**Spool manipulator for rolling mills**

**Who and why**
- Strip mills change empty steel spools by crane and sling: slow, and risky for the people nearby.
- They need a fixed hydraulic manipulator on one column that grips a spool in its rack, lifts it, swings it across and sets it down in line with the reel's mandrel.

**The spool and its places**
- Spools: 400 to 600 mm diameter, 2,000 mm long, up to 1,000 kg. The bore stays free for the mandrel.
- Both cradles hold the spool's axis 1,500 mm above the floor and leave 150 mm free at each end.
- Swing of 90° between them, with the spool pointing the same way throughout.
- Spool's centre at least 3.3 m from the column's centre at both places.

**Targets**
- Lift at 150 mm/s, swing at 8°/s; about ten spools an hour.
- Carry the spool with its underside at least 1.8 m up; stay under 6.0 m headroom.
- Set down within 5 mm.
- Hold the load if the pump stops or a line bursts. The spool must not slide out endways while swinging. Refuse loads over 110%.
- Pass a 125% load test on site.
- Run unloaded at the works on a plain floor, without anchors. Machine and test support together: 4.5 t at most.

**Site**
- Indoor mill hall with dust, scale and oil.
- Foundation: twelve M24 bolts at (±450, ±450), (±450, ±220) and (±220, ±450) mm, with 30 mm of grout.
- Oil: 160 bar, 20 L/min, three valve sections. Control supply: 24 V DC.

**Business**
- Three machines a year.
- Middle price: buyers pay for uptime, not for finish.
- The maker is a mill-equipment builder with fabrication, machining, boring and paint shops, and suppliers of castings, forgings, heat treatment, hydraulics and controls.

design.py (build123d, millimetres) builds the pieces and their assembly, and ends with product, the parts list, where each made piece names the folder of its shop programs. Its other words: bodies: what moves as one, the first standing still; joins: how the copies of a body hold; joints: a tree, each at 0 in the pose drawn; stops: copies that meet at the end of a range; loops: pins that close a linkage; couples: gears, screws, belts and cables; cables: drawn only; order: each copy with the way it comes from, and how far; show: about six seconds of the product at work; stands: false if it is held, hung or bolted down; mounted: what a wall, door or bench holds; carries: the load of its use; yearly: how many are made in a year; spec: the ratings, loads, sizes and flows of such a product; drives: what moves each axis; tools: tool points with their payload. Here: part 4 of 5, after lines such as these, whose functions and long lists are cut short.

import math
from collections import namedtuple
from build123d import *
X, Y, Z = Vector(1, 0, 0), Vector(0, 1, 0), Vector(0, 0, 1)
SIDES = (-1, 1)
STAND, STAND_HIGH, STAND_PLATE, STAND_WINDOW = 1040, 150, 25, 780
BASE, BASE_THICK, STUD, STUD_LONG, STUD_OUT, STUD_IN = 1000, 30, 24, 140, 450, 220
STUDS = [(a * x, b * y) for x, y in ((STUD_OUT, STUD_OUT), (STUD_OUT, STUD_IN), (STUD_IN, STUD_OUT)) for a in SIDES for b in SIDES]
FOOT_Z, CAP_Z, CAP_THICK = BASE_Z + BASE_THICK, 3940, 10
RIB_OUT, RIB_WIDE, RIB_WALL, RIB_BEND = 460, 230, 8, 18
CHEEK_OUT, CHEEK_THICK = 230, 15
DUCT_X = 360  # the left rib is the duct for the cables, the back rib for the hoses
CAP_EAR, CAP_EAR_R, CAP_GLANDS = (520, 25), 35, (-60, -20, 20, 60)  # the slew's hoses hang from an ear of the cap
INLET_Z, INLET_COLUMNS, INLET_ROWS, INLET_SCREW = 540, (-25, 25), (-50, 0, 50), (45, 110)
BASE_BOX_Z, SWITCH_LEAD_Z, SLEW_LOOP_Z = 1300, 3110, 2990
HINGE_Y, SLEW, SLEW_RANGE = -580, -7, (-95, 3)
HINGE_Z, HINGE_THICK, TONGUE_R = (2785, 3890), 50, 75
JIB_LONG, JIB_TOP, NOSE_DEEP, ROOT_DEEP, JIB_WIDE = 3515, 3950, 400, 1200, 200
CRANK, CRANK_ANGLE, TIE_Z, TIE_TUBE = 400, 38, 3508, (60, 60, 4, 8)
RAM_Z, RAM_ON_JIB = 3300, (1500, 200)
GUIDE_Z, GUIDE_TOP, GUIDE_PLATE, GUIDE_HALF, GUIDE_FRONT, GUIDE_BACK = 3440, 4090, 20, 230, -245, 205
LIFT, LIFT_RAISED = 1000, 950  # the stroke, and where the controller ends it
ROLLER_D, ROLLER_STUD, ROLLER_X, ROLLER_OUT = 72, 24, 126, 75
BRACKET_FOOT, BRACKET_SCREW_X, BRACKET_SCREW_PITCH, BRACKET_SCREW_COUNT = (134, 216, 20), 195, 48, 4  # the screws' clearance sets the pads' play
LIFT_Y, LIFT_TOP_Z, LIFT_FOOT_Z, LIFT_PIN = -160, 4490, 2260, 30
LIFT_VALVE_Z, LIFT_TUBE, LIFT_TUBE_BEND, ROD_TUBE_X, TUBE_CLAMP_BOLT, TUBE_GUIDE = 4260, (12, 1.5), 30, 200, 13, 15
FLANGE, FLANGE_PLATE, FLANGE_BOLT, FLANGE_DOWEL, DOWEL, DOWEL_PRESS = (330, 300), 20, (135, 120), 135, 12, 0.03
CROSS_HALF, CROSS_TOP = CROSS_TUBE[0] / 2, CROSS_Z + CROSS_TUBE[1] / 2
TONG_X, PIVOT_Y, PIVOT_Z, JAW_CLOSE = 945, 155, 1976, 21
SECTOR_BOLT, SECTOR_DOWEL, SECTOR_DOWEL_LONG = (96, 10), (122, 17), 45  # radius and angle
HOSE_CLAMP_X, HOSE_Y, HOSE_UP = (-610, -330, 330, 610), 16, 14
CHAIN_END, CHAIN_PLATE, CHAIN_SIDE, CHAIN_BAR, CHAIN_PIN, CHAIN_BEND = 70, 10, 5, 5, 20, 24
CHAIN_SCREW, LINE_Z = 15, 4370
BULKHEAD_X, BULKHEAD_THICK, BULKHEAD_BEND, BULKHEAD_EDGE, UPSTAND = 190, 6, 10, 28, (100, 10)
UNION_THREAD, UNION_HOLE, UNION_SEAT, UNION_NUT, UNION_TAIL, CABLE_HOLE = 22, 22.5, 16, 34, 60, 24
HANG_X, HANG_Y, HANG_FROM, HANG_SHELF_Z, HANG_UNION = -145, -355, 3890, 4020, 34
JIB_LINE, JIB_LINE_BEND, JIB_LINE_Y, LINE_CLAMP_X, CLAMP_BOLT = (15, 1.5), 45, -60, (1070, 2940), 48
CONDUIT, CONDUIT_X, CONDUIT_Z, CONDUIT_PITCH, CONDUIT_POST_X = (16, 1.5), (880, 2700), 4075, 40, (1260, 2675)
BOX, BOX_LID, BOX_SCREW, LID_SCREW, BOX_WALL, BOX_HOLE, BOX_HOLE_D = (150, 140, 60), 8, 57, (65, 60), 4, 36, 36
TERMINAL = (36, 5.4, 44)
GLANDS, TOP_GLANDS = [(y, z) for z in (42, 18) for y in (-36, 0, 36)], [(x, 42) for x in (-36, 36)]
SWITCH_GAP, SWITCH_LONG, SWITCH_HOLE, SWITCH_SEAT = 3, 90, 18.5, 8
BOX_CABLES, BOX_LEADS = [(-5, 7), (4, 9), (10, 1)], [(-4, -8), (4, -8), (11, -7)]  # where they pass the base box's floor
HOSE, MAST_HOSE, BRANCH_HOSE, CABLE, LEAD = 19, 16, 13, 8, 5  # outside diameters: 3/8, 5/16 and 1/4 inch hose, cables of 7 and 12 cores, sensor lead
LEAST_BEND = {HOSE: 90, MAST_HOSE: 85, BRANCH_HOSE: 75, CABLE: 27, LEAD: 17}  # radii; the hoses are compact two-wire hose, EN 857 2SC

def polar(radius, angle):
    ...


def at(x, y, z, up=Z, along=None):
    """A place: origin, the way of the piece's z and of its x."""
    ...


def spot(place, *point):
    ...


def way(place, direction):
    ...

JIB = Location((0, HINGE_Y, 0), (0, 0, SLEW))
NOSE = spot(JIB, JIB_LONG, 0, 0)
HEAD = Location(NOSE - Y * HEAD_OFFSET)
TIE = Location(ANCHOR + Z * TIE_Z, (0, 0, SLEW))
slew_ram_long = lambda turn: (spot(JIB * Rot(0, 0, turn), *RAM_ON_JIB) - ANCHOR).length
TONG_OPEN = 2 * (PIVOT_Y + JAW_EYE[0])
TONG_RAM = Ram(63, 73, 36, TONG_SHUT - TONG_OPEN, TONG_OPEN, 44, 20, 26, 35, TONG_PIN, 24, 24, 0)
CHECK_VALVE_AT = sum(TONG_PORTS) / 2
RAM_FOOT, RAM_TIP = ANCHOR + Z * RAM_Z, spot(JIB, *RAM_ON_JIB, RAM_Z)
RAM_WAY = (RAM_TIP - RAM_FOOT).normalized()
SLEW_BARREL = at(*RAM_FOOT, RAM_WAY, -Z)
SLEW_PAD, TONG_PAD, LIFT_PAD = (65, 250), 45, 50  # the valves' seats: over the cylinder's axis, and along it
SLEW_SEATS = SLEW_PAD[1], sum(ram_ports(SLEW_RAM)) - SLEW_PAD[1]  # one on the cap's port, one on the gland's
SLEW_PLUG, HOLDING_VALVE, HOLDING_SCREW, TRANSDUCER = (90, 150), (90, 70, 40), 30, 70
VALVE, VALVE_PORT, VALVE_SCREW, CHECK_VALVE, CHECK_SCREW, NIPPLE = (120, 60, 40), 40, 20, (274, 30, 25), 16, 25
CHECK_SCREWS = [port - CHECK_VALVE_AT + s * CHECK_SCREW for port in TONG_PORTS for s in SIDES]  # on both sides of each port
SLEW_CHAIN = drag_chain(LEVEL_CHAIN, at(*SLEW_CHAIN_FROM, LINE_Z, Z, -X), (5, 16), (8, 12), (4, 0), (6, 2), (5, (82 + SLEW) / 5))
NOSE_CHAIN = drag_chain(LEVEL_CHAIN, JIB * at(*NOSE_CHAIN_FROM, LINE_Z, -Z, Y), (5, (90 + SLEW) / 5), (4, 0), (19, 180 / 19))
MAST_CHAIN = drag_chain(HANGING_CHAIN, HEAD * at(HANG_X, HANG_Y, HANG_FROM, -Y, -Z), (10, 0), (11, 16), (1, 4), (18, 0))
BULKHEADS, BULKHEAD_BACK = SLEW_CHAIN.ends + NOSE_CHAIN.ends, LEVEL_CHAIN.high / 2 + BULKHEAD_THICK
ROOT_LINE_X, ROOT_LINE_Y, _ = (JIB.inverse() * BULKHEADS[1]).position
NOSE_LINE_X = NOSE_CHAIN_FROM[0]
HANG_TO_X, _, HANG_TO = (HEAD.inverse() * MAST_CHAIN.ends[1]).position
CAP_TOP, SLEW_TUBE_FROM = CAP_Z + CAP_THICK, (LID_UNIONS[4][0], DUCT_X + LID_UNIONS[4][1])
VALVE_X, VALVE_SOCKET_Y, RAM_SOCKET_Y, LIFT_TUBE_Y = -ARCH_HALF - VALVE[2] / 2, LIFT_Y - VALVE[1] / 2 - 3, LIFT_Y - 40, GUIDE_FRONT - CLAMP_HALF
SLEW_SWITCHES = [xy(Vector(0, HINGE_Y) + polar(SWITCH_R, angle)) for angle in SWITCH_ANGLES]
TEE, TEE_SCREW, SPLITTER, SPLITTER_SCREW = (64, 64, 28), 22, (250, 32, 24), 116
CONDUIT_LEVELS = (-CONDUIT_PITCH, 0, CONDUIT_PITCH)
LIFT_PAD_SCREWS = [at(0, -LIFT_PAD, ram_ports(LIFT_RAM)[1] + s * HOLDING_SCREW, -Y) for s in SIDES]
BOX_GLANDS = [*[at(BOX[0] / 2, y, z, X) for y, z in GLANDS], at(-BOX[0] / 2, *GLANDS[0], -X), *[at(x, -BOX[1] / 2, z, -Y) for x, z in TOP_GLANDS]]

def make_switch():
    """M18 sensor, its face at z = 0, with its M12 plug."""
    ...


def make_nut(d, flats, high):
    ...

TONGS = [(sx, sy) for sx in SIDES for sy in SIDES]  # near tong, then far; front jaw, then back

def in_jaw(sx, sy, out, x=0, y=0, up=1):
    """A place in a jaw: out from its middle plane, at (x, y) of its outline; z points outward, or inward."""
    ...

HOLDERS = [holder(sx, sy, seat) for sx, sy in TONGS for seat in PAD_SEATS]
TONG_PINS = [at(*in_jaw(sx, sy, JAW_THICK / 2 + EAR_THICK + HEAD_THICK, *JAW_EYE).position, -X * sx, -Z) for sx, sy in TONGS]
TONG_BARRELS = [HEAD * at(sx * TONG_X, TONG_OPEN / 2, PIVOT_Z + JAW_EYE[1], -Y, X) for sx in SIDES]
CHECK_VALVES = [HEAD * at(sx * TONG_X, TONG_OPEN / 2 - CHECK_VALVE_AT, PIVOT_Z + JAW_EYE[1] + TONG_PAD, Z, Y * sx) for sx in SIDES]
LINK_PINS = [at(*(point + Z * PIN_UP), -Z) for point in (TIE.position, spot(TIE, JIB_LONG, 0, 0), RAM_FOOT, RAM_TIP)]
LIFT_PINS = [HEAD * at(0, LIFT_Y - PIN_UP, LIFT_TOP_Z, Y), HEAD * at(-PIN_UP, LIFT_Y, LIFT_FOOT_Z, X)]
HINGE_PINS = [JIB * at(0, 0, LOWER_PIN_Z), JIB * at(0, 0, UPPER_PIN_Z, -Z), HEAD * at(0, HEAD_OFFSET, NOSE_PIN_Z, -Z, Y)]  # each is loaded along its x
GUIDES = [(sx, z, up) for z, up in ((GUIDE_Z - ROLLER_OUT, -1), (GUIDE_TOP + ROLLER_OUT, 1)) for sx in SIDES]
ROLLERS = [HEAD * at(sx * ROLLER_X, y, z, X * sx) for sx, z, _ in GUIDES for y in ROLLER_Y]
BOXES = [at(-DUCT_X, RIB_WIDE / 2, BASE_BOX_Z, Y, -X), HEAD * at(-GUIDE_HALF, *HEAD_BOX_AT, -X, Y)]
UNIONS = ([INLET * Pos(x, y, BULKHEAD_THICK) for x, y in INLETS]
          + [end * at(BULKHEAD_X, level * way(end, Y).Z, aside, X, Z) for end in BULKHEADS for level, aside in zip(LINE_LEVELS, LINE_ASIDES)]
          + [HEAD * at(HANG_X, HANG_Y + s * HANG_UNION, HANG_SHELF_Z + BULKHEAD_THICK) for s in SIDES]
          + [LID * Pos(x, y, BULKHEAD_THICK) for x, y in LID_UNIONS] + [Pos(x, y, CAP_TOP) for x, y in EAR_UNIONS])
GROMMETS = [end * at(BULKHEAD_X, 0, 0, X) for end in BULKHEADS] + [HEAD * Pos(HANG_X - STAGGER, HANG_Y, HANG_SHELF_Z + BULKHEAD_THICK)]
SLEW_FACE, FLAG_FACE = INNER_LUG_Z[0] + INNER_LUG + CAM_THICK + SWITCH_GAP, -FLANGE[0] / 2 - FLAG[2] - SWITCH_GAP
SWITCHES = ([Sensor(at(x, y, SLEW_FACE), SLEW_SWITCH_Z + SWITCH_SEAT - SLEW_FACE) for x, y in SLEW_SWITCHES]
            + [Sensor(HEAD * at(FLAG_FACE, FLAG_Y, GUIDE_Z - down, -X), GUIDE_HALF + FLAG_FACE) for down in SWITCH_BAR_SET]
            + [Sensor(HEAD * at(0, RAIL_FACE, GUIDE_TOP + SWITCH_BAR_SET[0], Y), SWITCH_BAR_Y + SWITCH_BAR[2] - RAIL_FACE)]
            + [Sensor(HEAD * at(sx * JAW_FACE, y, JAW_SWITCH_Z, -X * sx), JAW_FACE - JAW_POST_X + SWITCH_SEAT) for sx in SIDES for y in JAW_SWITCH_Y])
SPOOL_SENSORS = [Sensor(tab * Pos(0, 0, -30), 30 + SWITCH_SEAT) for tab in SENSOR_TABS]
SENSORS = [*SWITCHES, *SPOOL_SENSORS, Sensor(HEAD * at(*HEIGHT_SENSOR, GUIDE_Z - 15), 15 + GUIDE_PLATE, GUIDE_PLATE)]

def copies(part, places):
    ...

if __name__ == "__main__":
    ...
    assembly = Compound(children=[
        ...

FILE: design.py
        *copies(make_switch(), [sensor.place for sensor in SPOOL_SENSORS]),  # Spool sensor
        SENSORS[-1].place * make_switch(),  # Height sensor-1
        *copies(make_nut(18, 24, 4), [place * Pos(0, 0, z) for place, behind, seat in SENSORS for z in (behind - seat - 4, behind)]),  # Switch nut
    ])


# ======== The product
def each(piece, last, first=1):
    return [f"{piece}-{n}" for n in range(first, last + 1)]


def some(piece, *numbers):
    return [f"{piece}-{n}" for n in numbers]


def one(*pieces):
    return [f"{piece}-1" for piece in pieces]


def joined(how, first, *others):
    return [[first, other, how] for other in others]


def put(names, direction=Z, far=150):
    return {"put": [names] if isinstance(names, str) else names, "from": list(direction), "travel": far}


def lead(names, *moves):
    return {"put": [names] if isinstance(names, str) else names, "path": [list(move) for move in moves]}


def group(name, *steps):
    return {"group": name, "steps": list(steps)}


def made(material, finish, *names):
    return {name: {"folder": name.lower().replace(" ", "_"), "material": material, "finish": finish} for name in names}


def unit(name, finish, material, grams, *threads):
    return {"bought": name, "finish": finish, "material": material, "grams": grams, **({"threads": list(threads)} if threads else {})}


def thread(d, pitch, place, deep, male=False):
    return {"male": male, "d": d, "pitch": pitch, "from": list(place.position), "to": list(spot(place, 0, 0, -deep))}


def chain_pieces(size, name, grams):
    return {f"{size} {kind}": unit(name, "black plastic", "PA6", grams * share) for kind, share in (("chain end", 1.5), ("inner link", 1), ("outer link", 1))}


S355, YELLOW, BLACK, RAW, ZINC, CHROME = "structural steel S355", "#f4cf14 paint", "#1b1d1c paint", "#34312a paint", "zinc steel", "chrome"
LID_THREADS = [thread(4, 0.7, at(a * LID_SCREW[0], b * LID_SCREW[1], BOX[2]), 12) for a in SIDES for b in SIDES]
SLEW_RAM_NAME = "hydraulic cylinder 80/45 x 603, 160 bar, cushioned at both ends, spherical eyes GE40, absolute stroke transducer 24 V 4 to 20 mA, valve seat on each port, with oil and pilot tubes between"
LIFT_RAM_NAME = "hydraulic cylinder 63/36 x 1000, 160 bar, maintenance-free spherical eyes GE30, valve seat with pilot tube"
TONG_RAM_NAME = "hydraulic cylinder 63/36 x 183, 160 bar, eyes with maintenance-free PTFE-lined bushes, valve seat over both ports"
ROLLER_NAME = "stud track roller bearing KR72"
PIECES = {
    **made("mild steel S235", RAW, "Stand tube", "Stand plate", "Floor beam", "Braced beam", "Skew beam", "Back beam", "Strut prop"),
    **made("mild steel S235", "#23282a paint", "Main strut"),
    **made("mild steel S235", "#68645a paint", "Front strut", "Side strut"),
    **made(S355, BLACK, "Base plate", "Column tube", "Front rib", "Hinge rib", "Hose rib", "Back rib", "Duct rib", "Cap", "Base gusset", "Hinge plate", "Cheek", "Shelf", "Anchor lug",
           "Switch plate", "Column post", "Post lid", "Inlet plate", "Duct lid", "Tie tube", "Tie eye", "Flag"),
    **made(S355, YELLOW, "Column upstand", "Keeper", "Jib tube", "Jib side", "Root plate", "Nose plate", "Keel", "Long diaphragm", "Middle diaphragm", "Short diaphragm", "Outer lug", "Inner lug", "Slew cam",
           "Nose tongue", "Nose sleeve", "Ram lug", "Jib tab", "Sign plate", "Cleat", "Root upstand", "Nose upstand", "Clamp arm", "Conduit post", "Guide floor", "Guide roof", "Guide post",
           "Guide side", "Guide back", "Guide rib", "Upper clevis", "Lower clevis", "Lever cheek", "Clevis gusset", "Beam web", "Beam flange", "Beam end", "Roller bracket", "Bracket foot", "Arch",
           "Switch bar", "Head upstand", "Chain hanger", "Union shelf", "Mast tube", "Mast cap", "Mast flange", "Saddle flange", "Lift lug", "Outrigger", "Crossbeam", "Saddle plate", "Saddle side", "Saddle back", "Yoke",
           "Pivot boss", "Jaw post", "Sensor tab", "Jaw", "Jaw doubler", "Jaw ear", "Jaw hub", "Pad holder", "Pin cover", "Arch cheek", "Pin stop", "Guard", "Guard flange", "Guard block"),
    "Anchor pin stop": {"folder": "pin_stop", "material": S355, "finish": BLACK},
    **made("mild steel S235", YELLOW, "Bulkhead"),
    **made(S355, "steel", "Mast rail"),
    **made(S355, ZINC, "Clamp strap", "Link washer", "Pin washer", "Roller eccentric", "Uplift ring"),
    **made("stainless steel 304", "stainless steel", "Jib line", "Inner line", "Slew tube", "Cap tube", "Rod tube", "Conduit"),
    **made("alloy steel 42CrMo4", "steel", "Lower pin", "Upper pin", "Nose pin", "Thrust ring"),
    **made("alloy steel 42CrMo4", "blackened steel", "Link pin", "Lift pin"),
    **made("alloy steel 42CrMo4", YELLOW, "Tong pin", "Jaw pin", "Jaw sector"),
    **made("phosphor bronze", "bronze", "Hinge bush", "Jaw bush", "Tie bush", "Guide pad", "Jaw pad"),
    **made("brass C260", "brass", "Rating plate"),
    **made(S355, YELLOW, "Crossbeam diaphragm"),
    **{name: {"bought": size} for name, size in {
        "Anchor stud": f"ROD M24x{STUD_LONG}", "Anchor washer": "ISO7089 M24", "Anchor nut": "ISO4032 M24", "Inlet screw": "ISO4017 M8x16", "Duct screw": "ISO4017 M8x16", "Rating screw": "ISO7380 M4x8",
        "Keeper screw": "ISO4017 M12x30", "Clamp screw": "ISO4017 M6x40", "Pin screw": "ISO4017 M10x20", "Guard screw": "ISO4017 M16x50", "Roller nut": "ISO4035 M24x1.5",
        "Guide pad screw": "ISO4017 M8x30", "Valve screw": "ISO4762 M8x50", "Outrigger screw": "ISO4762 M8x16", "Flange bolt": "ISO4017 M20x70", "Flange washer": "ISO7089 M20",
        "Flange nut": "ISO7040 M20", "Flange dowel": "ISO2338 12x36", "Sector screw": "ISO4017 M10x45", "Holder screw": "ISO4762 M8x30", "Bracket screw": "ISO4017 M16x40", "Tube clamp screw": "ISO4017 M6x40",
        "Jaw pad screw": "ISO10642 M8x25", "Cover screw": "ISO4017 M16x35", "Block screw": "ISO4762 M6x35", "Hose clamp screw": "ISO4762 M6x40", "Splitter screw": "ISO4762 M5x30",
        "Chain screw": "ISO4017 M8x25", "Hanger screw": "ISO4017 M8x20", "Box screw": "ISO4762 M5x16", "Lid screw": "ISO7045 M4x16", "Gland": "GLAND M16"}.items()},
    "Sector dowel": unit(f"hardened dowel pin ISO 8734 {DOWEL} x {SECTOR_DOWEL_LONG}", "steel", "steel", 40),
    **{f"{name} lock washer": unit(f"wedge lock washer pair DIN 25201 M{d}", ZINC, "steel", grams) for name, d, grams in (("Pin", 10, 2), ("Cover", 16, 7), ("Roller", ROLLER_STUD, 17))},
    "Slew barrel": unit(SLEW_RAM_NAME, YELLOW, "steel", 21700, *[thread(8, 1.25, at(SLEW_PAD[0], 0, middle + s * VALVE_SCREW, X), 12) for middle in SLEW_SEATS for s in SIDES]),
    "Slew rod": unit(SLEW_RAM_NAME, CHROME, "steel", 16000),
    "Lift barrel": unit(LIFT_RAM_NAME, YELLOW, "steel", 14500, *[thread(8, 1.25, place, 12) for place in LIFT_PAD_SCREWS]),
    "Lift rod": unit(LIFT_RAM_NAME, CHROME, "steel", 10500),
    "Tong barrel": unit(TONG_RAM_NAME, YELLOW, "steel", 3800, *[thread(6, 1, at(0, TONG_PAD, CHECK_VALVE_AT + x, Y), 11) for x in CHECK_SCREWS]),
    "Tong rod": unit(TONG_RAM_NAME, CHROME, "steel", 2700),
    "Slew valve": unit("counterbalance valve, flanged, with a way through to the other port's valve, 40 L/min, set to 150 bar, pilot 4.5:1", ZINC, "steel", 2100),
    "Gland valve": unit("counterbalance valve, flanged, 40 L/min, set to 150 bar, pilot 4.5:1", ZINC, "steel", 2000),
    "Lift valve": unit("twin cross-line relief valve, in line, 40 L/min, set to 135 and 25 bar and sealed", ZINC, "steel", 2300),
    "Holding valve": unit("counterbalance valve, flanged, 40 L/min, set to 175 bar, pilot 8:1, with safety pressure transducer 0 to 250 bar, 24 V 4 to 20 mA", ZINC, "steel", 2000),
    "Check valve": unit("twin pilot check valve in one block, flanged on both ports, 20 L/min 350 bar", ZINC, "steel", 1600),
    "Tee block": unit("twin tee manifold G3/8 with hose nipples", ZINC, "steel", 900),
    "Roller stud": unit(ROLLER_NAME, "steel", "steel", 420, thread(ROLLER_STUD, 1.5, at(0, 0, 49.5), 25, True)),
    "Roller ring": unit(ROLLER_NAME, YELLOW, "steel", 640),
    **chain_pieces("Wide", "energy chain 150 x 46, pitch 62, R150 both ways", 110),
    **chain_pieces("Narrow", "energy chain 100 x 40, pitch 56, R135 both ways", 80),
    "Line clamp": unit("half of a multi-line tube clamp, 4 x 15 mm", "#1d3340 plastic", "PP", 45),
    "Conduit clamp": unit("half of a multi-line tube clamp, 3 x 16 mm", "#1d3340 plastic", "PP", 32),
    "Tube clamp": unit("half of a tube clamp, 12 mm", "#1d3340 plastic", "PP", 10),
    "Tube guide": unit("half of a tube clamp, 15 mm", "#1d3340 plastic", "PP", 10),
    "Hose clamp": unit("twin hose clamp, 2 x 13 mm", "#1d3340 plastic", "PP", 35),
    "Grommet": unit("rubber grommet, hole 24, panel 6", "black rubber", "rubber NBR", 2),
    "Rib grommet": unit("rubber grommet, hole 24, panel 8", "black rubber", "rubber NBR", 2),
    "Box seal": unit("multi-cable sealing grommet, hole 36, panel 12", "black rubber", "rubber NBR", 18),
    "Mast seal": unit("split multi-hose sealing grommet, hole 80, panel 12", "black rubber", "rubber NBR", 100),
    "Guard eye": unit("eye bolt DIN 580 M16", ZINC, "steel", 280, thread(16, 2, at(0, 0, 0), 27, True)),
    "Conduit bush": unit("ribbed push-in end bush for 16 mm conduit", "black plastic", "HDPE", 1),
    "Union": unit("bulkhead union 15L, ISO 8434-1, with nut and hose end", ZINC, "steel", 210, thread(UNION_THREAD, 1.5, at(0, 0, 0), 34, True)),
    "Union nut": unit("bulkhead lock nut M22x1.5", ZINC, "steel", 22, thread(UNION_THREAD, 1.5, at(0, 0, 7), 7)),
    "Grease nipple": unit("grease nipple DIN 71412 A M10x1", ZINC, "steel", 7, thread(10, 1, at(0, 0, 0), 5.5, True)),
    "Base box": unit("terminal box 150 x 140 x 68 IP66, base", "#2a2c2c paint", "aluminium", 650, *LID_THREADS, thread(25, 1.5, at(BOX_HOLE, BOX[1] / 2, BOX[2] / 2, Y), 4)),
    "Head box": unit("terminal box 150 x 140 x 68 IP66", "#a9adb0 paint", "aluminium", 650, *LID_THREADS, *[thread(16, 1.5, place, 4) for place in BOX_GLANDS]),
    "Box lid": unit("lid of terminal box 150 x 140, with gasket", "#a9adb0 paint", "aluminium", 260),
    "Terminals": unit("16 double-deck terminals 2.5 mm2 on a rail", "grey plastic", "PA6", 220),
    "Supply socket": unit("panel socket M23, 19 poles, keyed, 24 V 8 A, thread M25x1.5", "nickel", "brass", 110, thread(25, 1.5, at(0, 0, 0), 9, True)),
    "Splitter": unit("passive sensor distributor, 8 x M12, 24 V", "black plastic", "PA6", 330),
    "Switch": unit("inductive proximity switch M18x1, 24 V PNP 10 mA, 5 mm, with M12 plug", "nickel", "brass", 70, thread(18, 1, at(0, 0, 62), 62, True)),
    "Spool sensor": unit("diffuse light sensor M18x1 with background suppression, 24 V PNP 30 mA, 50 to 400 mm, with M12 plug", "nickel", "brass", 70, thread(18, 1, at(0, 0, 62), 62, True)),
    "Height sensor": unit("laser distance sensor M18x1, 24 V 40 mA, 50 to 1500 mm, 4 to 20 mA, with M12 plug", "nickel", "brass", 70, thread(18, 1, at(0, 0, 62), 62, True)),
    "Switch nut": unit("sensor lock nut M18x1", "nickel", "brass", 7, thread(18, 1, at(0, 0, 4), 4)),
}

PIECES["Stand plate"]["threads"] = [thread(STUD, 3, at(x, y, STAND_PLATE), STAND_PLATE) for x, y in STUDS]

# ---- Weldments: MAG fillet welds
JIB_PARTS = (one("Jib tube", "Root plate", "Nose plate", "Keel", "Long diaphragm", "Middle diaphragm", "Short diaphragm", "Slew cam", "Nose sleeve", "Jib tab", "Sign plate", "Root upstand", "Nose upstand", "Clamp arm")
             + [c for p in ("Jib side", "Outer lug", "Inner lug", "Nose tongue", "Ram lug", "Cleat", "Conduit post") for c in each(p, 2)])
HEAD_PARTS = (one("Guide floor", "Guide roof", "Guide back", "Upper clevis", "Lower clevis", "Arch", "Head upstand", "Chain hanger", "Union shelf") + each("Beam flange", 4)
              + [c for p in ("Guide post", "Guide side", "Guide rib", "Arch cheek", "Lever cheek", "Clevis gusset", "Beam web", "Beam end", "Switch bar") for c in each(p, 2)])
MAST_PARTS = one("Mast tube", "Mast rail", "Mast cap", "Mast flange", "Saddle flange", "Flag", "Crossbeam", "Saddle side", "Saddle back") + each("Pivot boss", 4) + [c for p in ("Lift lug", "Crossbeam diaphragm", "Saddle plate", "Yoke", "Jaw post", "Sensor tab") for c in each(p, 2)]
LONG_RIBS, DIAPHRAGMS = one("Hose rib", "Back rib", "Duct rib"), one("Long diaphragm", "Middle diaphragm", "Short diaphragm")
JIB_LINES = ["Jib line-1", *each("Inner line", 2), "Jib line-2"]
JOINS = [
    *[j for k in range(1, 5) for j in joined("weld", f"Stand tube-{k}", f"Stand tube-{k % 4 + 1}", "Stand plate-1")],
    *joined("weld", "Stand tube-1", "Floor beam-2", "Skew beam-1"), *joined("weld", "Stand tube-2", "Floor beam-1", "Braced beam-1"), *joined("weld", "Stand tube-4", "Back beam-1"),
    *joined("weld", "Main strut-1", "Braced beam-1", "Front rib-1"), *joined("weld", "Front strut-1", "Floor beam-2", "Front rib-1"),
    *joined("weld", "Side strut-1", "Back beam-1", "Duct rib-1"), *joined("weld", "Strut prop-1", "Side strut-1", "Base plate-1"),
    *joined("weld", "Base plate-1", "Column tube-1", "Front rib-1", *LONG_RIBS, *each("Base gusset", 4)),
    *joined("weld", "Column tube-1", "Front rib-1", "Hinge rib-1", *LONG_RIBS, *each("Base gusset", 4), *each("Hinge plate", 2), *each("Cheek", 2), "Cap-1"),
    *joined("weld", "Cap-1", *LONG_RIBS, "Hinge plate-2", "Column post-1"), *joined("weld", "Column post-1", "Post lid-1", "Column upstand-1"),
    *joined("weld", "Hinge plate-1", "Front rib-1", "Hinge rib-1", *each("Cheek", 2)), *joined("weld", "Hinge plate-2", "Hinge rib-1", *each("Cheek", 2)),
    *joined("weld", "Hinge rib-1", *each("Shelf", 6), "Switch plate-1"), *joined("weld", "Cheek-1", *each("Shelf", 3)),
    *joined("weld", "Cheek-2", *each("Shelf", 6, 4), *each("Anchor lug", 4)), *joined("weld", "Hose rib-1", *each("Anchor lug", 4)),
    *joined("weld", "Jib tube-1", "Root plate-1", "Nose plate-1", *DIAPHRAGMS, *each("Jib side", 2), "Outer lug-2", "Sign plate-1", *each("Cleat", 2),
            "Root upstand-1", "Nose upstand-1", *each("Conduit post", 2)),
    *joined("weld", "Root plate-1", *each("Jib side", 2), *each("Outer lug", 2), *each("Inner lug", 2)), *joined("weld", "Inner lug-1", "Slew cam-1"),
    *joined("weld", "Jib side-1", "Keel-1", "Outer lug-1"), *joined("weld", "Jib side-2", "Keel-1", "Outer lug-1", *DIAPHRAGMS, *each("Ram lug", 2)),
    *joined("weld", "Keel-1", "Jib tube-1", "Outer lug-1", *DIAPHRAGMS, "Jib tab-1"), *joined("weld", "Nose plate-1", *each("Nose tongue", 2)), *joined("weld", "Nose sleeve-1", *each("Nose tongue", 2)),
    *joined("weld", "Nose upstand-1", "Clamp arm-1"), *joined("weld", "Tie tube-1", *each("Tie eye", 2)),
    *[j for plate in one("Guide floor", "Guide roof") for j in joined("weld", plate, *each("Guide post", 2), *each("Guide side", 2), "Guide back-1")],
    *joined("weld", "Guide floor-1", "Switch bar-1"), *joined("weld", "Guide roof-1", "Switch bar-2", "Arch-1", "Chain hanger-1"), *[[f"Bracket foot-{k}", f"Roller bracket-{k}", "weld"] for k in range(1, 5)],
    *joined("weld", "Guide back-1", *each("Guide side", 2), "Upper clevis-1", "Lower clevis-1", *each("Clevis gusset", 2)), *joined("weld", "Chain hanger-1", "Union shelf-1"),
    *joined("weld", "Upper clevis-1", *each("Clevis gusset", 2), "Head upstand-1"), *joined("weld", "Lower clevis-1", *each("Lever cheek", 2)),
    *[j for k in (1, 2) for j in (*joined("weld", f"Guide side-{k}", f"Guide post-{k}", f"Guide rib-{k}", f"Beam web-{k}", f"Beam flange-{2 * k}"),
                                  *joined("weld", f"Beam web-{k}", *each("Beam flange", 2 * k, 2 * k - 1), f"Beam end-{k}"),
                                  *joined("weld", f"Beam end-{k}", *each("Beam flange", 2 * k, 2 * k - 1)), *joined("weld", "Guide floor-1", f"Beam flange-{2 * k - 1}"))],
    *[j for k in (1, 2) for j in (*joined("weld", f"Guard-{k}", f"Guard block-{k}", *each("Guard flange", 2 * k, 2 * k - 1)), *joined("weld", f"Guard block-{k}", *each("Guard flange", 2 * k, 2 * k - 1)))],
    *joined("weld", "Arch-1", *each("Arch cheek", 2)), *joined("weld", "Anchor pin stop-1", "Anchor lug-4"), *joined("weld", "Anchor pin stop-2", "Anchor lug-2"),
    *[[lug, f"Pin stop-{k}", "weld"] for k, lug in enumerate(["Lever cheek-2", "Ram lug-2", "Arch cheek-1", "Lift lug-1", *each("Jaw ear", 4)], 1)],
    *joined("weld", "Mast tube-1", "Mast rail-1", "Mast cap-1", "Mast flange-1", *each("Lift lug", 2)), *joined("weld", "Mast flange-1", *each("Lift lug", 2), "Flag-1"),
    *joined("weld", "Crossbeam-1", *each("Crossbeam diaphragm", 2), *each("Saddle plate", 2), "Saddle side-1", "Saddle back-1", *each("Yoke", 2), *each("Jaw post", 2), *each("Sensor tab", 2), *each("Pivot boss", 4)),
    *joined("weld", "Saddle flange-1", *each("Saddle plate", 2), "Saddle side-1", "Saddle back-1"), *[[f"Yoke-{(k + 1) // 2}", f"Pivot boss-{k}", "weld"] for k in range(1, 5)],
    *[j for k in range(1, 5) for j in (*joined("weld", f"Jaw-{k}", f"Jaw doubler-{k}", f"Jaw ear-{k}", f"Jaw hub-{k}"), *joined("press", f"Jaw hub-{k}", *each("Jaw bush", 2 * k, 2 * k - 1)),
                                       *joined("press", f"Jaw-{k}", *each("Sector dowel", 2 * k, 2 * k - 1)))],
    *[[f"{seat}-{k}", f"{bush}-{k + more}", "press"] for seat, bush, more in (("Hinge plate", "Hinge bush", 0), ("Nose tongue", "Hinge bush", 2), ("Tie eye", "Tie bush", 0)) for k in (1, 2)],
    *joined("press", "Saddle flange-1", *each("Flange dowel", 2)), *joined("press", "Base box-1", "Box seal-1"), *joined("press", "Mast cap-1", "Mast seal-1"),
    *[[f"Conduit-{k % 3 + 1}", f"Conduit bush-{k + 1}", "press"] for k in range(6)],
    # The tubes are held by the cutting rings of screwed unions, which come undone with a spanner
    *[j for k, tube in enumerate(JIB_LINES, 1) for j in joined("crimp", tube, f"Union-{10 + k}", f"Union-{14 + k}")],
    *[j for k in (1, 2) for j in joined("crimp", f"Slew tube-{k}", f"Union-{28 + k}", f"Union-{30 + k}")],
    *joined("crimp", "Cap tube-1", "Lift valve-1", "Lift barrel-1"), *joined("crimp", "Rod tube-1", "Lift valve-1", "Holding valve-1"),
    *[j for k in range(1, 5) for j in (*joined("clamp", f"Line clamp-{k}", *JIB_LINES), *joined("clamp", f"Conduit clamp-{k}", *each("Conduit", 3)))], *joined("clamp", "Rod tube-1", *each("Tube clamp", 2)),
]

# ---- Bodies and joints
TONG_NAMES = ("near", "far")
JAW_BODIES = [f"{tong} {jaw} jaw" for tong in TONG_NAMES for jaw in ("front", "back")]
# Drag chains: their run, the bodies at both ends, their size, and the numbers of the first inner link, the first outer link and the moving end
CHAINS = {"slew chain": (SLEW_CHAIN, "column", "jib", "Wide", (1, 1, 2)),
          "nose chain": (NOSE_CHAIN, "jib", "head", "Wide", (len(SLEW_CHAIN.hinges) // 2 + 1, len(SLEW_CHAIN.hinges) // 2, 4)),
          "mast chain": (MAST_CHAIN, "head", "mast", "Narrow", (1, 1, 2))}
LINKS = {name: [f"{size} {('inner', 'outer')[k % 2]} link-{firsts[k % 2] + k // 2}" for k in range(len(run.hinges) - 1)] + [f"{size} chain end-{firsts[2]}"]
         for name, (run, _, _, size, firsts) in CHAINS.items()}
# The thrust and uplift rings float, and the lift cylinder finds its line on two spherical eyes; each goes with the body that holds it
BODIES = {
    "column": ["Base plate-1"],
    "jib": (JIB_PARTS + one("Thrust ring", "Uplift ring", "Lower pin", "Upper pin", "Clamp strap") + each("Hinge bush", 4, 3) + each("Keeper", 2) + each("Keeper screw", 4) + some("Grease nipple", 1, 2, 12, 17)
            + JIB_LINES + each("Conduit", 3) + each("Line clamp", 4) + each("Conduit clamp", 4) + each("Clamp screw", 8) + each("Bulkhead", 3, 2) + each("Union", 18, 11)
            + each("Union nut", 18, 11) + each("Chain screw", 12, 5) + ["Link pin-4", "Pin stop-2", "Link washer-4", "Pin lock washer-4", "Pin screw-4", "Wide chain end-3"]
            + each("Grommet", 3, 2) + each("Conduit bush", 6)),
    "tie rod": ["Tie tube-1", *each("Tie eye", 2), *each("Tie bush", 2)],
    "slew barrel": ["Slew barrel-1", "Slew valve-1", "Gland valve-1", *each("Valve screw", 2), *each("Valve screw", 8, 7)],
    "slew rod": ["Slew rod-1"],
    "head": (HEAD_PARTS + one("Nose pin", "Lift barrel", "Lift valve", "Holding valve", "Cap tube", "Rod tube", "Lift pin", "Pin washer", "Head box", "Height sensor", "Narrow chain end") + each("Guard screw", 12)
             + ["Keeper-3", "Uplift ring-2", "Link pin-2", "Link washer-2", "Bulkhead-4", "Terminals-2", "Box lid-2"] + some("Pin screw", 2, 5) + some("Pin lock washer", 2, 5) + some("Pin stop", 1, 3)
             + each("Keeper screw", 6, 5) + some("Grease nipple", 3, 4, 10) + each("Grease nipple", 16, 13) + [c for p in ("Guard", "Guard block", "Guard eye", "Tube clamp", "Tube guide") for c in each(p, 2)]
             + [c for p in ("Roller stud", "Roller eccentric", "Roller lock washer", "Roller nut", "Guide pad screw") for c in each(p, 8)] + each("Bracket screw", len(GUIDES) * BRACKET_SCREW_COUNT)
             + [c for p in ("Roller bracket", "Bracket foot", "Guide pad", "Guard flange", "Tube clamp screw") for c in each(p, 4)] + each("Valve screw", 6, 3) + each("Union", 24, 19)
             + each("Union nut", 24, 19) + each("Chain screw", 16, 13) + each("Hanger screw", 4) + each("Box screw", 4, 3) + each("Lid screw", 8, 5) + each("Gland", 9) + each("Switch", 5, 3)
             + each("Switch nut", 10, 5) + each("Switch nut", 28, 27) + each("Grommet", 5, 4)),
    "mast": (MAST_PARTS + one("Lift rod", "Outrigger", "Mast seal", "Tee block", "Splitter") + ["Lift pin-2", "Pin stop-4", "Pin washer-2", "Pin lock washer-6", "Pin screw-6"] + each("Outrigger screw", 2) + each("Flange dowel", 2)
             + [c for p in ("Flange bolt", "Flange washer", "Flange nut", "Jaw pin", "Pin cover", "Cover lock washer", "Cover screw", "Hose clamp", "Hose clamp screw") for c in each(p, 4)] + each("Grease nipple", 8, 5)
             + each("Block screw", 10, 9) + each("Splitter screw", 2) + each("Hanger screw", 8, 5) + each("Switch", 11, 6) + each("Spool sensor", 2) + each("Switch nut", 26, 11)),
    **{f"roller {k}": [f"Roller ring-{k}"] for k in range(1, 9)},
    **{body: [f"{p}-{k}" for p in ("Jaw", "Jaw doubler", "Jaw ear", "Jaw hub", "Jaw sector", "Tong pin")] + [f"Pin stop-{k + 4}", f"Pin washer-{k + 2}", f"Pin lock washer-{k + 6}", f"Pin screw-{k + 6}"]
       + [c for p in ("Jaw bush", "Sector screw", "Sector dowel", "Pad holder", "Jaw pad") for c in each(p, 2 * k, 2 * k - 1)] + [c for p in ("Holder screw", "Jaw pad screw") for c in each(p, 4 * k, 4 * k - 3)]
       for k, body in enumerate(JAW_BODIES, 1)},
    **{f"{tong} barrel": [f"Tong barrel-{k}", f"Check valve-{k}", *each("Block screw", 4 * k, 4 * k - 3)] for k, tong in enumerate(TONG_NAMES, 1)},
    **{f"{tong} rod": [f"Tong rod-{k}"] for k, tong in enumerate(TONG_NAMES, 1)},
    **{f"{name} {k}": [link] for name, links in LINKS.items() for k, link in enumerate(links, 1)},
}


def joint(name, kind, on, moves, point, axis, span=None):
    return {"name": name, "type": kind, "on": on, "moves": moves, "at": list(point), "axis": list(axis), **({"range": list(span)} if span else {})}


SLEW_RAM_RANGE = [slew_ram_long(turn) - slew_ram_long(0) for turn in SLEW_RANGE[::-1]]
JOINTS = [
    joint("slew", "hinge", "column", "jib", (0, HINGE_Y, HINGE_Z[0] + HINGE_THICK / 2), Z, SLEW_RANGE),
    joint("swivel", "hinge", "jib", "head", NOSE + Z * (JIB_TOP - HINGE_THICK / 2), -Z, SLEW_RANGE),
    joint("tie", "hinge", "column", "tie rod", TIE.position, Z, SLEW_RANGE),
    joint("slew cylinder swing", "hinge", "column", "slew barrel", RAM_FOOT, Z, (-97, 4)),
    joint("slew stroke", "slide", "slew barrel", "slew rod", RAM_TIP, RAM_WAY, SLEW_RAM_RANGE),
    joint("lift", "slide", "head", "mast", spot(HEAD, 0, 0, GUIDE_Z), Z, (0, LIFT)),
    *[joint(f"roller {k}", "hinge", "head", f"roller {k}", spot(place, 0, 0, -15), X) for k, place in enumerate(ROLLERS, 1)],
    *[j for sx, tong, cylinder in zip(SIDES, TONG_NAMES, TONG_BARRELS) for j in (
        joint(f"{tong} tong", "hinge", "mast", f"{tong} front jaw", in_jaw(sx, -1, 0).position, X, (0, JAW_CLOSE)),
        joint(f"{tong} back jaw", "hinge", "mast", f"{tong} back jaw", in_jaw(sx, 1, 0).position, X, (-JAW_CLOSE, 0)),
        joint(f"{tong} cylinder swing", "hinge", f"{tong} back jaw", f"{tong} barrel", cylinder.position, X, (0, JAW_CLOSE)),
        joint(f"{tong} stroke", "slide", f"{tong} barrel", f"{tong} rod", spot(cylinder, 0, 0, TONG_OPEN), -Y, (0, TONG_RAM.stroke)))],
    *[{**joint(f"{name} {k}", "hinge", f"{name} {k - 1}" if k > 1 else first, f"{name} {k}", place.position, way(place, Z), (-CHAIN_BEND - bend, CHAIN_BEND - bend)), "limp": True}
      for name, (run, first, *_) in CHAINS.items() for k, (place, bend) in enumerate(zip(run.hinges, run.bends), 1)],
]

# ---- Order of assembly. Screws that have no lock washer or lock nut go in with medium thread locker.
JIB_X, JIB_Y = way(JIB, X), way(JIB, Y)


def unions(first, last):
    out = way(UNIONS[first - 1], Z)
    return [put(each("Union", last, first), out, 80), put(each("Union nut", last, first), -out, 70)]


def switch(k, side, name=None):
    out = way(SENSORS[k - 1].place, Z)
    return [put(f"Switch nut-{2 * k - 1}", side, 120), put(name or f"Switch-{k}", out, 70), put(f"Switch nut-{2 * k}", out, 70)]


def locked(washer, k, out):
    return [put(washer, out, 20), put(f"Pin lock washer-{k}", out, 20), put(f"Pin screw-{k}", out, 30)]


def pinned(pin, washer, k, place):
    return [put(pin, -way(place, Z), 85), *locked(washer, k, way(place, Z))]


def kept(k, pin, far):
    out = -way(HINGE_PINS[k - 1], Z)
    return [put(pin, out, far), put(f"Keeper-{k}", way(HINGE_PINS[k - 1], X), 30), put(each("Keeper screw", 2 * k, 2 * k - 1), out, 40)]


def box(k, name, *grommets):
    out = way(BOXES[k - 1], Z)
    return [put(name, out), *[put(grommet, out) for grommet in grommets], put(f"Terminals-{k}", out), put(each("Box screw", 2 * k, 2 * k - 1), out, 80), put(f"Box lid-{k}", out, 40), put(each("Lid screw", 4 * k, 4 * k - 3), out, 30)]


def jaw(k):
    out = X * TONGS[k - 1][0]
    return group(f"jaw {k}", put(f"Jaw-{k}"), put(f"Jaw hub-{k}", out), put(f"Jaw doubler-{k}", -out), put(f"Jaw ear-{k}", out), put(f"Pin stop-{k + 4}", out), put(f"Jaw bush-{2 * k - 1}", out), put(f"Jaw bush-{2 * k}", -out),
                 put(each("Sector dowel", 2 * k, 2 * k - 1), out), put(f"Jaw sector-{k}", -out), put(each("Sector screw", 2 * k, 2 * k - 1), out),
                 *[step for n in (2 * k - 1, 2 * k) for step in (put(f"Pad holder-{n}", way(HOLDERS[n - 1], Z), 60), put(each("Holder screw", 2 * n, 2 * n - 1), -X),
                                                                 put(f"Jaw pad-{n}", way(HOLDERS[n - 1], Z), 30), put(each("Jaw pad screw", 2 * n, 2 * n - 1), way(HOLDERS[n - 1], Z), 40))])


def tong(t):
    out, jaws = X * SIDES[t - 1], (2 * t - 1, 2 * t)
    return [*[step for k in jaws for step in (jaw(k), put(f"@jaw {k}", out), put(f"Jaw pin-{k}", out, 230), put(f"Pin cover-{k}", -out, 30), put(f"Cover lock washer-{k}", -out, 20), put(f"Cover screw-{k}", -out, 50), put(f"Grease nipple-{k + 4}", out, 20))],
            put([f"Tong barrel-{t}", f"Tong rod-{t}"]), *[step for k in jaws for step in pinned(f"Tong pin-{k}", f"Pin washer-{k + 2}", k + 6, TONG_PINS[k - 1])],
            put(f"Check valve-{t}"), put(each("Block screw", 4 * t, 4 * t - 3))]


def roller(k):
    out = way(ROLLERS[k - 1], Z)
    return [group(f"roller {k}", put([f"Roller stud-{k}", f"Roller ring-{k}"]), put(f"Roller eccentric-{k}", out, 60)), put(f"@roller {k}", -out, 55),
            put(f"Roller lock washer-{k}", out, 25), put(f"Roller nut-{k}", out, 25)]


def carrier(k):
    """A bracket with its two rollers and its pad goes onto the rail's edge; the first goes on under the switch bar and slides up."""
    sx, _, up = GUIDES[k - 1]
    return [group(f"carrier {k}", put(f"Bracket foot-{k}"), put(f"Roller bracket-{k}", Z * up), put(f"Guide pad-{k}", -X * sx, 60), put(each("Guide pad screw", 2 * k, 2 * k - 1), X * sx, 40), put(f"Grease nipple-{12 + k}", X * sx, 20),
                  *roller(2 * k - 1), *roller(2 * k)),
            lead(f"@carrier {k}", Z * (-450 if k == 1 else 20 * up), X * sx * 250), put(each("Bracket screw", BRACKET_SCREW_COUNT * k, BRACKET_SCREW_COUNT * (k - 1) + 1), Z * up, 50)]


def guard(k):
    out = X * SIDES[k - 1]
    return [group(f"guard {k}", put(f"Guard-{k}"), put(each("Guard flange", 2 * k, 2 * k - 1), out), put(f"Guard block-{k}", out), put(f"Guard eye-{k}", out)),
            put(f"@guard {k}", out), *[lead(each("Guard screw", last, last - 2), out * -70, Y * s * 200) for s, last in zip(SIDES, (6 * k - 3, 6 * k))]]


ORDER = [
    put("Stand tube-1"), put("Stand tube-2"), put("Stand tube-3"), put("Stand tube-4"), put(each("Floor beam", 2) + one("Braced beam", "Skew beam", "Back beam")), put("Stand plate-1"),
    put(each("Anchor stud", 12)),
    group("column", put("Base plate-1"), put("Column tube-1"), put("Front rib-1", -Y), put("Hose rib-1", X), put("Back rib-1", Y), put("Duct rib-1", -X), put("Hinge plate-1", -Y),
          put("Hinge rib-1", -Y), put("Hinge plate-2", -Y), put(each("Shelf", 6), -Y), put(each("Cheek", 2), -Y), *[put(f"Anchor lug-{k}", X - Y) for k in (2, 3, 1, 4)], put(each("Anchor pin stop", 2), X), put("Switch plate-1", -Y),
          *[put(f"Base gusset-{k + 1}", polar(1, 45 + 90 * k), 500) for k in range(4)], put("Cap-1"), put("Column post-1"), put("Post lid-1"), put("Column upstand-1", -Y), put(each("Hinge bush", 2))),
    put("@column", Z, 200),
    *[lead(f"Anchor {kind}-{k}", Z * 100, (X * x if abs(x) == STUD_OUT else Y * y)) for k, (x, y) in enumerate(STUDS, 1) for kind in ("washer", "nut")],
    group("inlet", put("Inlet plate-1"), *unions(1, 6)), lead("@inlet", X * 70, Y * 400), lead(each("Inlet screw", 4), X * 70, Y * 400), *box(1, "Base box-1", "Box seal-1"), put("Rib grommet-1", -Y, 60), put("Supply socket-1", way(BOXES[0], Y), 30),
    group("duct lid", put("Duct lid-1"), *unions(25, 30)), put("@duct lid"), put(each("Duct screw", 4)), *unions(31, 32), put("Slew tube-2", Z, 40), put("Slew tube-1", Z, 40), put(each("Gland", 13, 10), Z, 20),
    put("Rating plate-1", -Y), put(each("Rating screw", 2), -Y), put("Thrust ring-1"),
    put("Main strut-1", X + Z), put("Front strut-1", -X), put("Side strut-1", Z - Y), put("Strut prop-1", Y + Z / 4, 50),
    group("jib", put("Jib tube-1"), put("Root plate-1", -JIB_X), put("Nose plate-1", JIB_X), put("Jib side-2", JIB_Y), put(DIAPHRAGMS, -Z), put("Keel-1", -JIB_Y, 250),
          put("Jib side-1", -JIB_Y), put(each("Inner lug", 2), -JIB_X), put("Outer lug-1", -Z), put("Outer lug-2"), put("Slew cam-1"), put("Nose tongue-1", JIB_X), put("Nose sleeve-1", JIB_X),
          put("Nose tongue-2", JIB_X), put(each("Ram lug", 2), JIB_Y), put("Pin stop-2", JIB_Y), put("Jib tab-1", -Z),
          put(one("Sign plate", "Root upstand", "Nose upstand") + each("Cleat", 2) + each("Conduit post", 2)), put("Clamp arm-1", -JIB_Y), put("Hinge bush-3", -Z), put("Hinge bush-4")),
    put("@jib", -Y, 300), put("Uplift ring-1", -JIB_Y, 200), *kept(1, "Lower pin-1", 250), *kept(2, "Upper pin-1", 180), put("Grease nipple-1", -Z, 20), put(some("Grease nipple", 2, 17), Z, 20), *switch(1, -X), *switch(2, -X),
    group("mast", put("Mast tube-1"), put("Mast rail-1", Y), put("Mast flange-1", -Z), put("Mast cap-1"), put(each("Lift lug", 2), -Y), put("Pin stop-4", -X), put("Flag-1", -X)),
    group("head", put("Guide floor-1"), put("Guide back-1"), put(each("Guide side", 2)), put(each("Guide post", 2)), put("Guide roof-1"), put("Guide rib-1", -X), put("Guide rib-2", X),
          put(one("Upper clevis", "Lower clevis"), Y), put(each("Clevis gusset", 2), Y), put("Lever cheek-1", -Z), put("Lever cheek-2"), put("Pin stop-1"),
          *[put(names, X * s) for k, s in enumerate(SIDES, 1) for names in (f"Beam web-{k}", each("Beam flange", 2 * k, 2 * k - 1), f"Beam end-{k}")],
          put("Switch bar-1", -Z), put(["Switch bar-2", "Arch-1", "Head upstand-1"]), put("Arch cheek-1", -Y), put("Arch cheek-2", Y), put("Pin stop-3", -Y), put("Chain hanger-1", -Y), put("Union shelf-1", -X),
          put(one("Lift barrel", "Lift rod"), -Z, 1200), *pinned("Lift pin-1", "Pin washer-1", 5, LIFT_PINS[0]),
          put("@mast", -Z, 1350), *[step for k in range(1, 5) for step in carrier(k)], *pinned("Lift pin-2", "Pin washer-2", 6, LIFT_PINS[1]),
          put("Outrigger-1", X, 400), put(each("Outrigger screw", 2), -Y, 20),
          put("Lift valve-1", -X), put(each("Valve screw", 4, 3), -X, 60), put("Holding valve-1", X), put(each("Valve screw", 6, 5), X, 60),
          put(one("Tube guide", "Tube clamp"), -Y, 30), put(one("Cap tube", "Rod tube"), -Y, 25), put(["Tube guide-2", "Tube clamp-2"], -Y, 30), put(each("Tube clamp screw", 4), -Y, 50)),
    put("@head", -Y, 600), put("Uplift ring-2", -X, 250), *kept(3, "Nose pin-1", 550), put("Grease nipple-3", Z, 20), put("Grease nipple-4", -Z, 20),
    group("tie rod", put("Tie tube-1"), put("Tie eye-1", -JIB_X), put("Tie eye-2", JIB_X), put(each("Tie bush", 2))),
    put("@tie rod", polar(1, CRANK_ANGLE), 600),
    *[step for k in (1, 2) for step in pinned(f"Link pin-{k}", f"Link washer-{k}", k, LINK_PINS[k - 1])],
    put(one("Slew barrel", "Slew rod"), polar(1, CRANK_ANGLE), 600),
    lead("Link pin-3", Z * 95, X * 300), lead("Link washer-3", Z * -60, X * 300), *locked("Link washer-3", 3, -Z)[1:], *pinned("Link pin-4", "Link washer-4", 4, LINK_PINS[3]),
    put(each("Grease nipple", 12, 9), Z, 20), put("Slew valve-1", -Z), put(each("Valve screw", 2), -Z, 60),
    put("Gland valve-1", -Z), put(each("Valve screw", 8, 7), -Z, 60),
    group("tongs", put("Crossbeam-1"), put("Crossbeam diaphragm-1", -X), put("Crossbeam diaphragm-2", X),
          put(each("Saddle plate", 2)), put("Saddle side-1", -Y), put("Saddle back-1", Y), put("Saddle flange-1"), put("Yoke-1", -X), put("Yoke-2", X),
          *[lead(f"Pivot boss-{k}", X * -sx * 30, Y * sy * 150) for k, (sx, sy) in enumerate(TONGS, 1)], put(each("Jaw post", 2)), put(each("Sensor tab", 2), Y), put(each("Flange dowel", 2)),
          put("Tee block-1"), put(each("Block screw", 10, 9)), *tong(1), *tong(2), put(each("Hose clamp", 4)), put(each("Hose clamp screw", 4)),
          put("Splitter-1", Y), put(each("Splitter screw", 2), Y), *[step for k in range(6, 12) for step in switch(k, Z if k % 3 == 0 else Y)], *switch(12, Y, "Spool sensor-1"), *switch(13, Y, "Spool sensor-2")),
    put("@tongs", -Z), put(each("Flange bolt", 4), Z, 80), put(each("Flange washer", 4), -Z, 40), put(each("Flange nut", 4), -Z, 40),
    *guard(1), *guard(2), *box(2, "Head box-1"), put(each("Gland", 6), Y, 20), put("Gland-7", -Y, 20), put(each("Gland", 9, 8), Z, 20), put("Mast seal-1", Z, 40),
    *switch(3, Y), *switch(4, Y), *switch(5, Z), *switch(14, X, "Height sensor-1"), put("Grommet-5", Z, 30), *unions(23, 24),
    group("conduits", put(some("Conduit clamp", 1, 3)), put(each("Conduit", 3), -JIB_Y), put(some("Conduit clamp", 2, 4), -JIB_Y),
          put(each("Conduit bush", 3), -JIB_X, 20), put(each("Conduit bush", 6, 4), JIB_X, 20)), put("@conduits", -JIB_Y), put(each("Clamp screw", 8, 5), -JIB_Y),
    *[step for k in range(1, 5) for step in (group(f"bulkhead {k}", put(f"Bulkhead-{k}"), put(f"Grommet-{k}", way(GROMMETS[k - 1], Z), 30), *unions(4 * k + 3, 4 * k + 6)),)],
    put("Clamp strap-1", JIB_Y), put(some("Line clamp", 1, 3), -JIB_Y), lead(JIB_LINES, JIB_Y * -30, Z * 250), put(some("Line clamp", 2, 4), -JIB_Y), put(each("Clamp screw", 4), -JIB_Y),
    put("@bulkhead 1"), lead("@bulkhead 2", JIB_Y * -25, Z * 250), lead("@bulkhead 3", JIB_Y * 25, Z * 250), put("@bulkhead 4"),
    put(["Wide chain end-1", *LINKS["slew chain"]], Z, 250), put(["Wide chain end-3", *LINKS["nose chain"]], Z, 250),
    *[put(each("Chain screw", 4 * k, 4 * k - 3), way(end, Z), 80) for k, end in enumerate(BULKHEADS, 1)],

    put(["Narrow chain end-1", *LINKS["mast chain"]], -Y), put(each("Hanger screw", 4), -X, 70), put(each("Hanger screw", 8, 5), X, 70),
]

# ---- Hoses and cables
BUNDLE = ((-3, -5), (6, 0), (-3, 5))  # three cables through one hole: aside, and up
WORLD = Location()


def route(body, place, d, *corners, bend=0):
    """A line of that diameter laid through corners, with bends of its least radius or of a wider one."""
    points = [spot(place, *corner) for corner in corners]
    runs = [(b - a).normalized() for a, b in zip(points, points[1:])]
    marks = [(points[0], runs[0])]
    for corner, before, after in zip(points[1:], runs, runs[1:]):
        back = max(bend, LEAST_BEND[d]) * math.tan(math.radians(before.get_angle(after)) / 2)
        marks += [(corner - before * back, before), (corner + after * back, after)]
    return [[body, list(point), list(run)] for point, run in marks + [(points[-1], runs[-1])]]


def in_chain(name, across, aside, *beyond):
    """A line through every link of a drag chain, off its middle; it begins and ends at (how far beyond the chain, how far aside)."""
    run, first, last, *_ = CHAINS[name]
    mark = lambda body, place, x, off, s=1: [body, list(spot(place, x, off) + across), list(way(place, X) * s)]
    end = lambda body, place, x, off, s=1: mark(body, place * Pos(0, 0, off), x, 0, s)
    links = [mark(f"{name} {k}", place, run.chain.pitch / 2, -aside * run.chain.mount) for k, place in enumerate(run.hinges[:-1], 1)]
    return [*[end(first, run.ends[0], *point, -1) for point in (*beyond[:1], (-CHAIN_END, aside))], *links, *[end(last, run.ends[1], *point) for point in ((-CHAIN_END, aside), *beyond[1:])]]


def line(d, *stretches, finish="black rubber"):
    return {"d": d, "finish": finish, "through": [mark for stretch in stretches for mark in stretch]}


def local(frame, place, *point):
    return tuple((frame.inverse() * place * Pos(Vector(*point))).position)


def riser(k, inlet):
    """A hose from an inlet's union up the duct to a union of the lid; the lowest inlets reach furthest in."""
    x, y, z = spot(UNIONS[inlet], 0, 0, -UNION_TAIL)
    row, top = x - LEAST_BEND[HOSE] - 5 - 25 * (2 - inlet // 2), spot(UNIONS[24 + k], 0, 0, -UNION_TAIL)
    return line(HOSE, route("column", WORLD, HOSE, (x, y, z), (row, y, z), (row, y, INLET_Z + 400), (top.X, top.Y, CAP_Z - 400), tuple(top)))


def column_hose(k):
    """From the lid, low over the cap and past the post, up to the bulkhead."""
    (x0, y0, z0), (x, y, z) = spot(UNIONS[27 - k], 0, 0, UNION_NUT), spot(UNIONS[6 + k], 0, 0, UNION_NUT)
    low, out = z0 + 100 + 12 * k, x + 125 + 10 * k
    return line(HOSE, route("column", WORLD, HOSE, (x0, y0, z0), (x0, y0, low), (x0 / 2 + 20, 20, low), (out, -210, z - 90), (out, y, z), (x, y, z)))


def slew_hose(k):
    """From the cap's ear down to a hanging loop, which follows the cylinder's swing."""
    x, y, z = spot(UNIONS[30 + k], 0, 0, -UNION_TAIL)
    port, out, side, low, bend = SLEW_PAD[1] + SIDES[k] * VALVE_PORT, SLEW_PAD[0] + VALVE[2] / 2, VALVE[1] / 2 + NIPPLE, RAM_Z - SLEW_LOOP_Z, LEAST_BEND[HOSE] + 10
    return line(HOSE, route("column", WORLD, HOSE, (x, y, z), (x, y, SLEW_LOOP_Z + 140)),
                route("slew barrel", SLEW_BARREL, HOSE, (low, side + 2 * bend, port), (low, side + bend, port), (out, side + bend, port), (out, side, port)))


def head_hose(k):
    """From the head's bulkhead in a wide loop to the relief valve, or to the unions over the mast's chain."""
    x, y, z = local(HEAD, UNIONS[18 + k], 0, 0, UNION_NUT)
    s, out = SIDES[k % 2], x - 100 - 20 * k
    nipple_y, port = LIFT_Y + VALVE[1] / 2 + NIPPLE, LIFT_VALVE_Z + s * VALVE_PORT
    top, to, low = HANG_SHELF_Z + BULKHEAD_THICK + UNION_NUT, HANG_Y - s * HANG_UNION, GUIDE_TOP + 75 + 15 * s
    if k < 2:
        turns = [(out, y, z), (out, 130, port + 30), (VALVE_X, nipple_y + 70, port), (VALVE_X, nipple_y, port)]
    else:
        turns = [(out, y, z), (out - 40, 20, low + 60), (out - 40, to, low), (HANG_X, to, low), (HANG_X, to, top)]
    return line(MAST_HOSE, route("head", HEAD, MAST_HOSE, (x, y, z), *turns), finish="#d8cf94 paint")


def down_the_mast(d, y, x, side, end):
    """From the chain's moving end in an arch over the mast's cap, through its seal, and down to that level."""
    top = HANG_TO + 185 - y / 2
    return route("mast", HEAD, d, (HANG_TO_X, HANG_Y + y, HANG_TO + 10), (HANG_TO_X, HANG_Y + y, top), (HANG_TO_X, side, top), (x, side, top), (x, side, end), bend=LEAST_BEND[MAST_HOSE])


def mast_hose(s):
    tail = HANG_SHELF_Z + BULKHEAD_THICK - UNION_TAIL - HANG_FROM
    return line(MAST_HOSE, in_chain("mast chain", Y * s * HANG_UNION, 0, (tail, 0)), down_the_mast(MAST_HOSE, s * HANG_UNION, 0, s * HOSE_Y, CROSS_TOP + TEE[2] + NIPPLE))


def branch_hose(t, s):
    sx, y, z = SIDES[t], s * HOSE_Y, CROSS_TOP + HOSE_UP
    x, valve_y, valve_z = local(HEAD, CHECK_VALVES[t], sx * y, CHECK_VALVE[1] / 2 + NIPPLE, CHECK_VALVE[2] / 2)
    rise = x - sx * 200
    return line(BRANCH_HOSE, route("mast", HEAD, BRANCH_HOSE, (sx * (TEE[0] / 2 + NIPPLE), y, z), (rise, y, z), (rise, y, z + 80)),
                route(f"{TONG_NAMES[t]} barrel", HEAD, BRANCH_HOSE, (rise, valve_y, valve_z - 35), (rise, valve_y, valve_z + 120), (x - sx * 40, valve_y, valve_z), (x, valve_y, valve_z)))


def from_base_box(k, aside, up, deep=50):
    """From a terminal of the base box through its floor, into the duct."""
    high = 32 + 7 * k
    return [tuple(spot(BOXES[0], *p)) for p in ((TERMINAL[0] / 2, math.copysign(35 + 5 * k, up), high), (BOX_HOLE + aside, up, high), (BOX_HOLE + aside, up, -deep))]


def up_the_duct(k, start):
    """From the base box up the duct and through a gland of the cap."""
    y = CAP_GLANDS[k]
    return [*start, (*start[-1][:2], BASE_BOX_Z + 300), (-DUCT_X, y, CAP_Z - 300), (-DUCT_X, y, CAP_TOP + 58)]


def to_head_box(k, out):
    """The corner so far outside a gland, and the terminal behind it."""
    return [local(HEAD, BOXES[1], x, *GLANDS[k]) for x in (BOX[0] / 2 + out, TERMINAL[0] / 2)]


def main_cable(k):
    (aside, up), z, conduit = BUNDLE[k], LINE_Z + BUNDLE[k][1], CONDUIT_Z + CONDUIT_LEVELS[k]
    start, beyond = up_the_duct(k + 1, from_base_box(k, *BOX_CABLES[k])), BULKHEAD_X + 8
    first, root, nose, last = [(*local(frame, end, beyond, 0, aside)[:2], z) for frame, end in zip((WORLD, JIB, JIB, HEAD), BULKHEADS)]
    step = 12 * k
    gland = to_head_box(k, 135 + step)
    return line(CABLE,
                route("column", WORLD, CABLE, *start, (20 + 2 * step, -130 + step, start[-1][2]), (first[0] + 85 + step, first[1] + 130, z - 60), (first[0] + 85 + step, first[1], z), first),
                in_chain("slew chain", Z * up, aside),
                route("jib", JIB, CABLE, root, (root[0], root[1] + 45, z), (ROOT_LINE_X + 85, root[1] + 45 - step, z), (ROOT_LINE_X + 85, root[1] - step, conduit), (ROOT_LINE_X + 85, JIB_LINE_Y, conduit),
                      (CONDUIT_X[0], JIB_LINE_Y, conduit)),
                route("jib", JIB, CABLE, (CONDUIT_X[1], JIB_LINE_Y, conduit), (NOSE_LINE_X - 140 - step, JIB_LINE_Y, conduit), (NOSE_LINE_X - 140 - step, JIB_LINE_Y - 75 - step, z), (nose[0], JIB_LINE_Y - 75 - step, z), nose, bend=60),
                in_chain("nose chain", Z * up, aside),
                route("head", HEAD, CABLE, last, (last[0] - 45, last[1], z), (last[0] - 50 - step, last[1] - 65 + step, z - 15), *gland))


def slew_lead(k):
    (x, y), z = SLEW_SWITCHES[k], SLEW_FACE + SWITCH_LONG
    duct, start = -DUCT_X - 4 * SIDES[k], from_base_box(k, *BOX_LEADS[k])
    return line(LEAD, route("column", WORLD, LEAD, *start, (duct, 20, start[-1][2]), (duct, -85, start[-1][2]), (duct, -85, SWITCH_LEAD_Z), (duct, -190, SWITCH_LEAD_Z),
                            (-CHEEK_OUT - 15 - 8 * k, -RIB_OUT - 20 - 8 * k, z + 40), (x, y, z + 40), (x, y, z)))


def stroke_lead():
    """Over the cap, and down beside the slew's hoses to a loop and the cylinder's transducer."""
    start, (side, along), low, x = up_the_duct(0, from_base_box(2, *BOX_LEADS[2], deep=75)), SLEW_PLUG, RAM_Z - SLEW_LOOP_Z - 40, RIB_OUT + 15
    return line(LEAD, route("column", WORLD, LEAD, *start, (-300, -80, start[-1][2]), (-260, -80, CAP_TOP + 4), (x - 80, -50, CAP_TOP + 4), (x, -50, CAP_TOP + 14), (x, -50, SLEW_LOOP_Z + 140)),
                route("slew barrel", SLEW_BARREL, LEAD, (low, side + 120, along), (low, side + 55, along), (0, side + 55, along), (0, side, along), bend=50))


def lift_lead(k):
    x, y, z = local(HEAD, SWITCHES[2 + k].place, 0, 0, SWITCH_LONG)
    gland = to_head_box(*((5, 135), (4, 160), (3, 175))[k])
    turns = [(x - 130 - 50 * k, y, z), (x - 130 - 50 * k, y + 50, GUIDE_Z - 90), (*gland[0][:2], GUIDE_Z - 60)] if k < 2 else [(x, y + 35, z), (x, y + 35, GUIDE_TOP + 40), (*gland[0][:2], GUIDE_TOP + 40)]
    return line(LEAD, route("head", HEAD, LEAD, (x, y, z), *turns, *gland, bend=80 * (k < 2)))
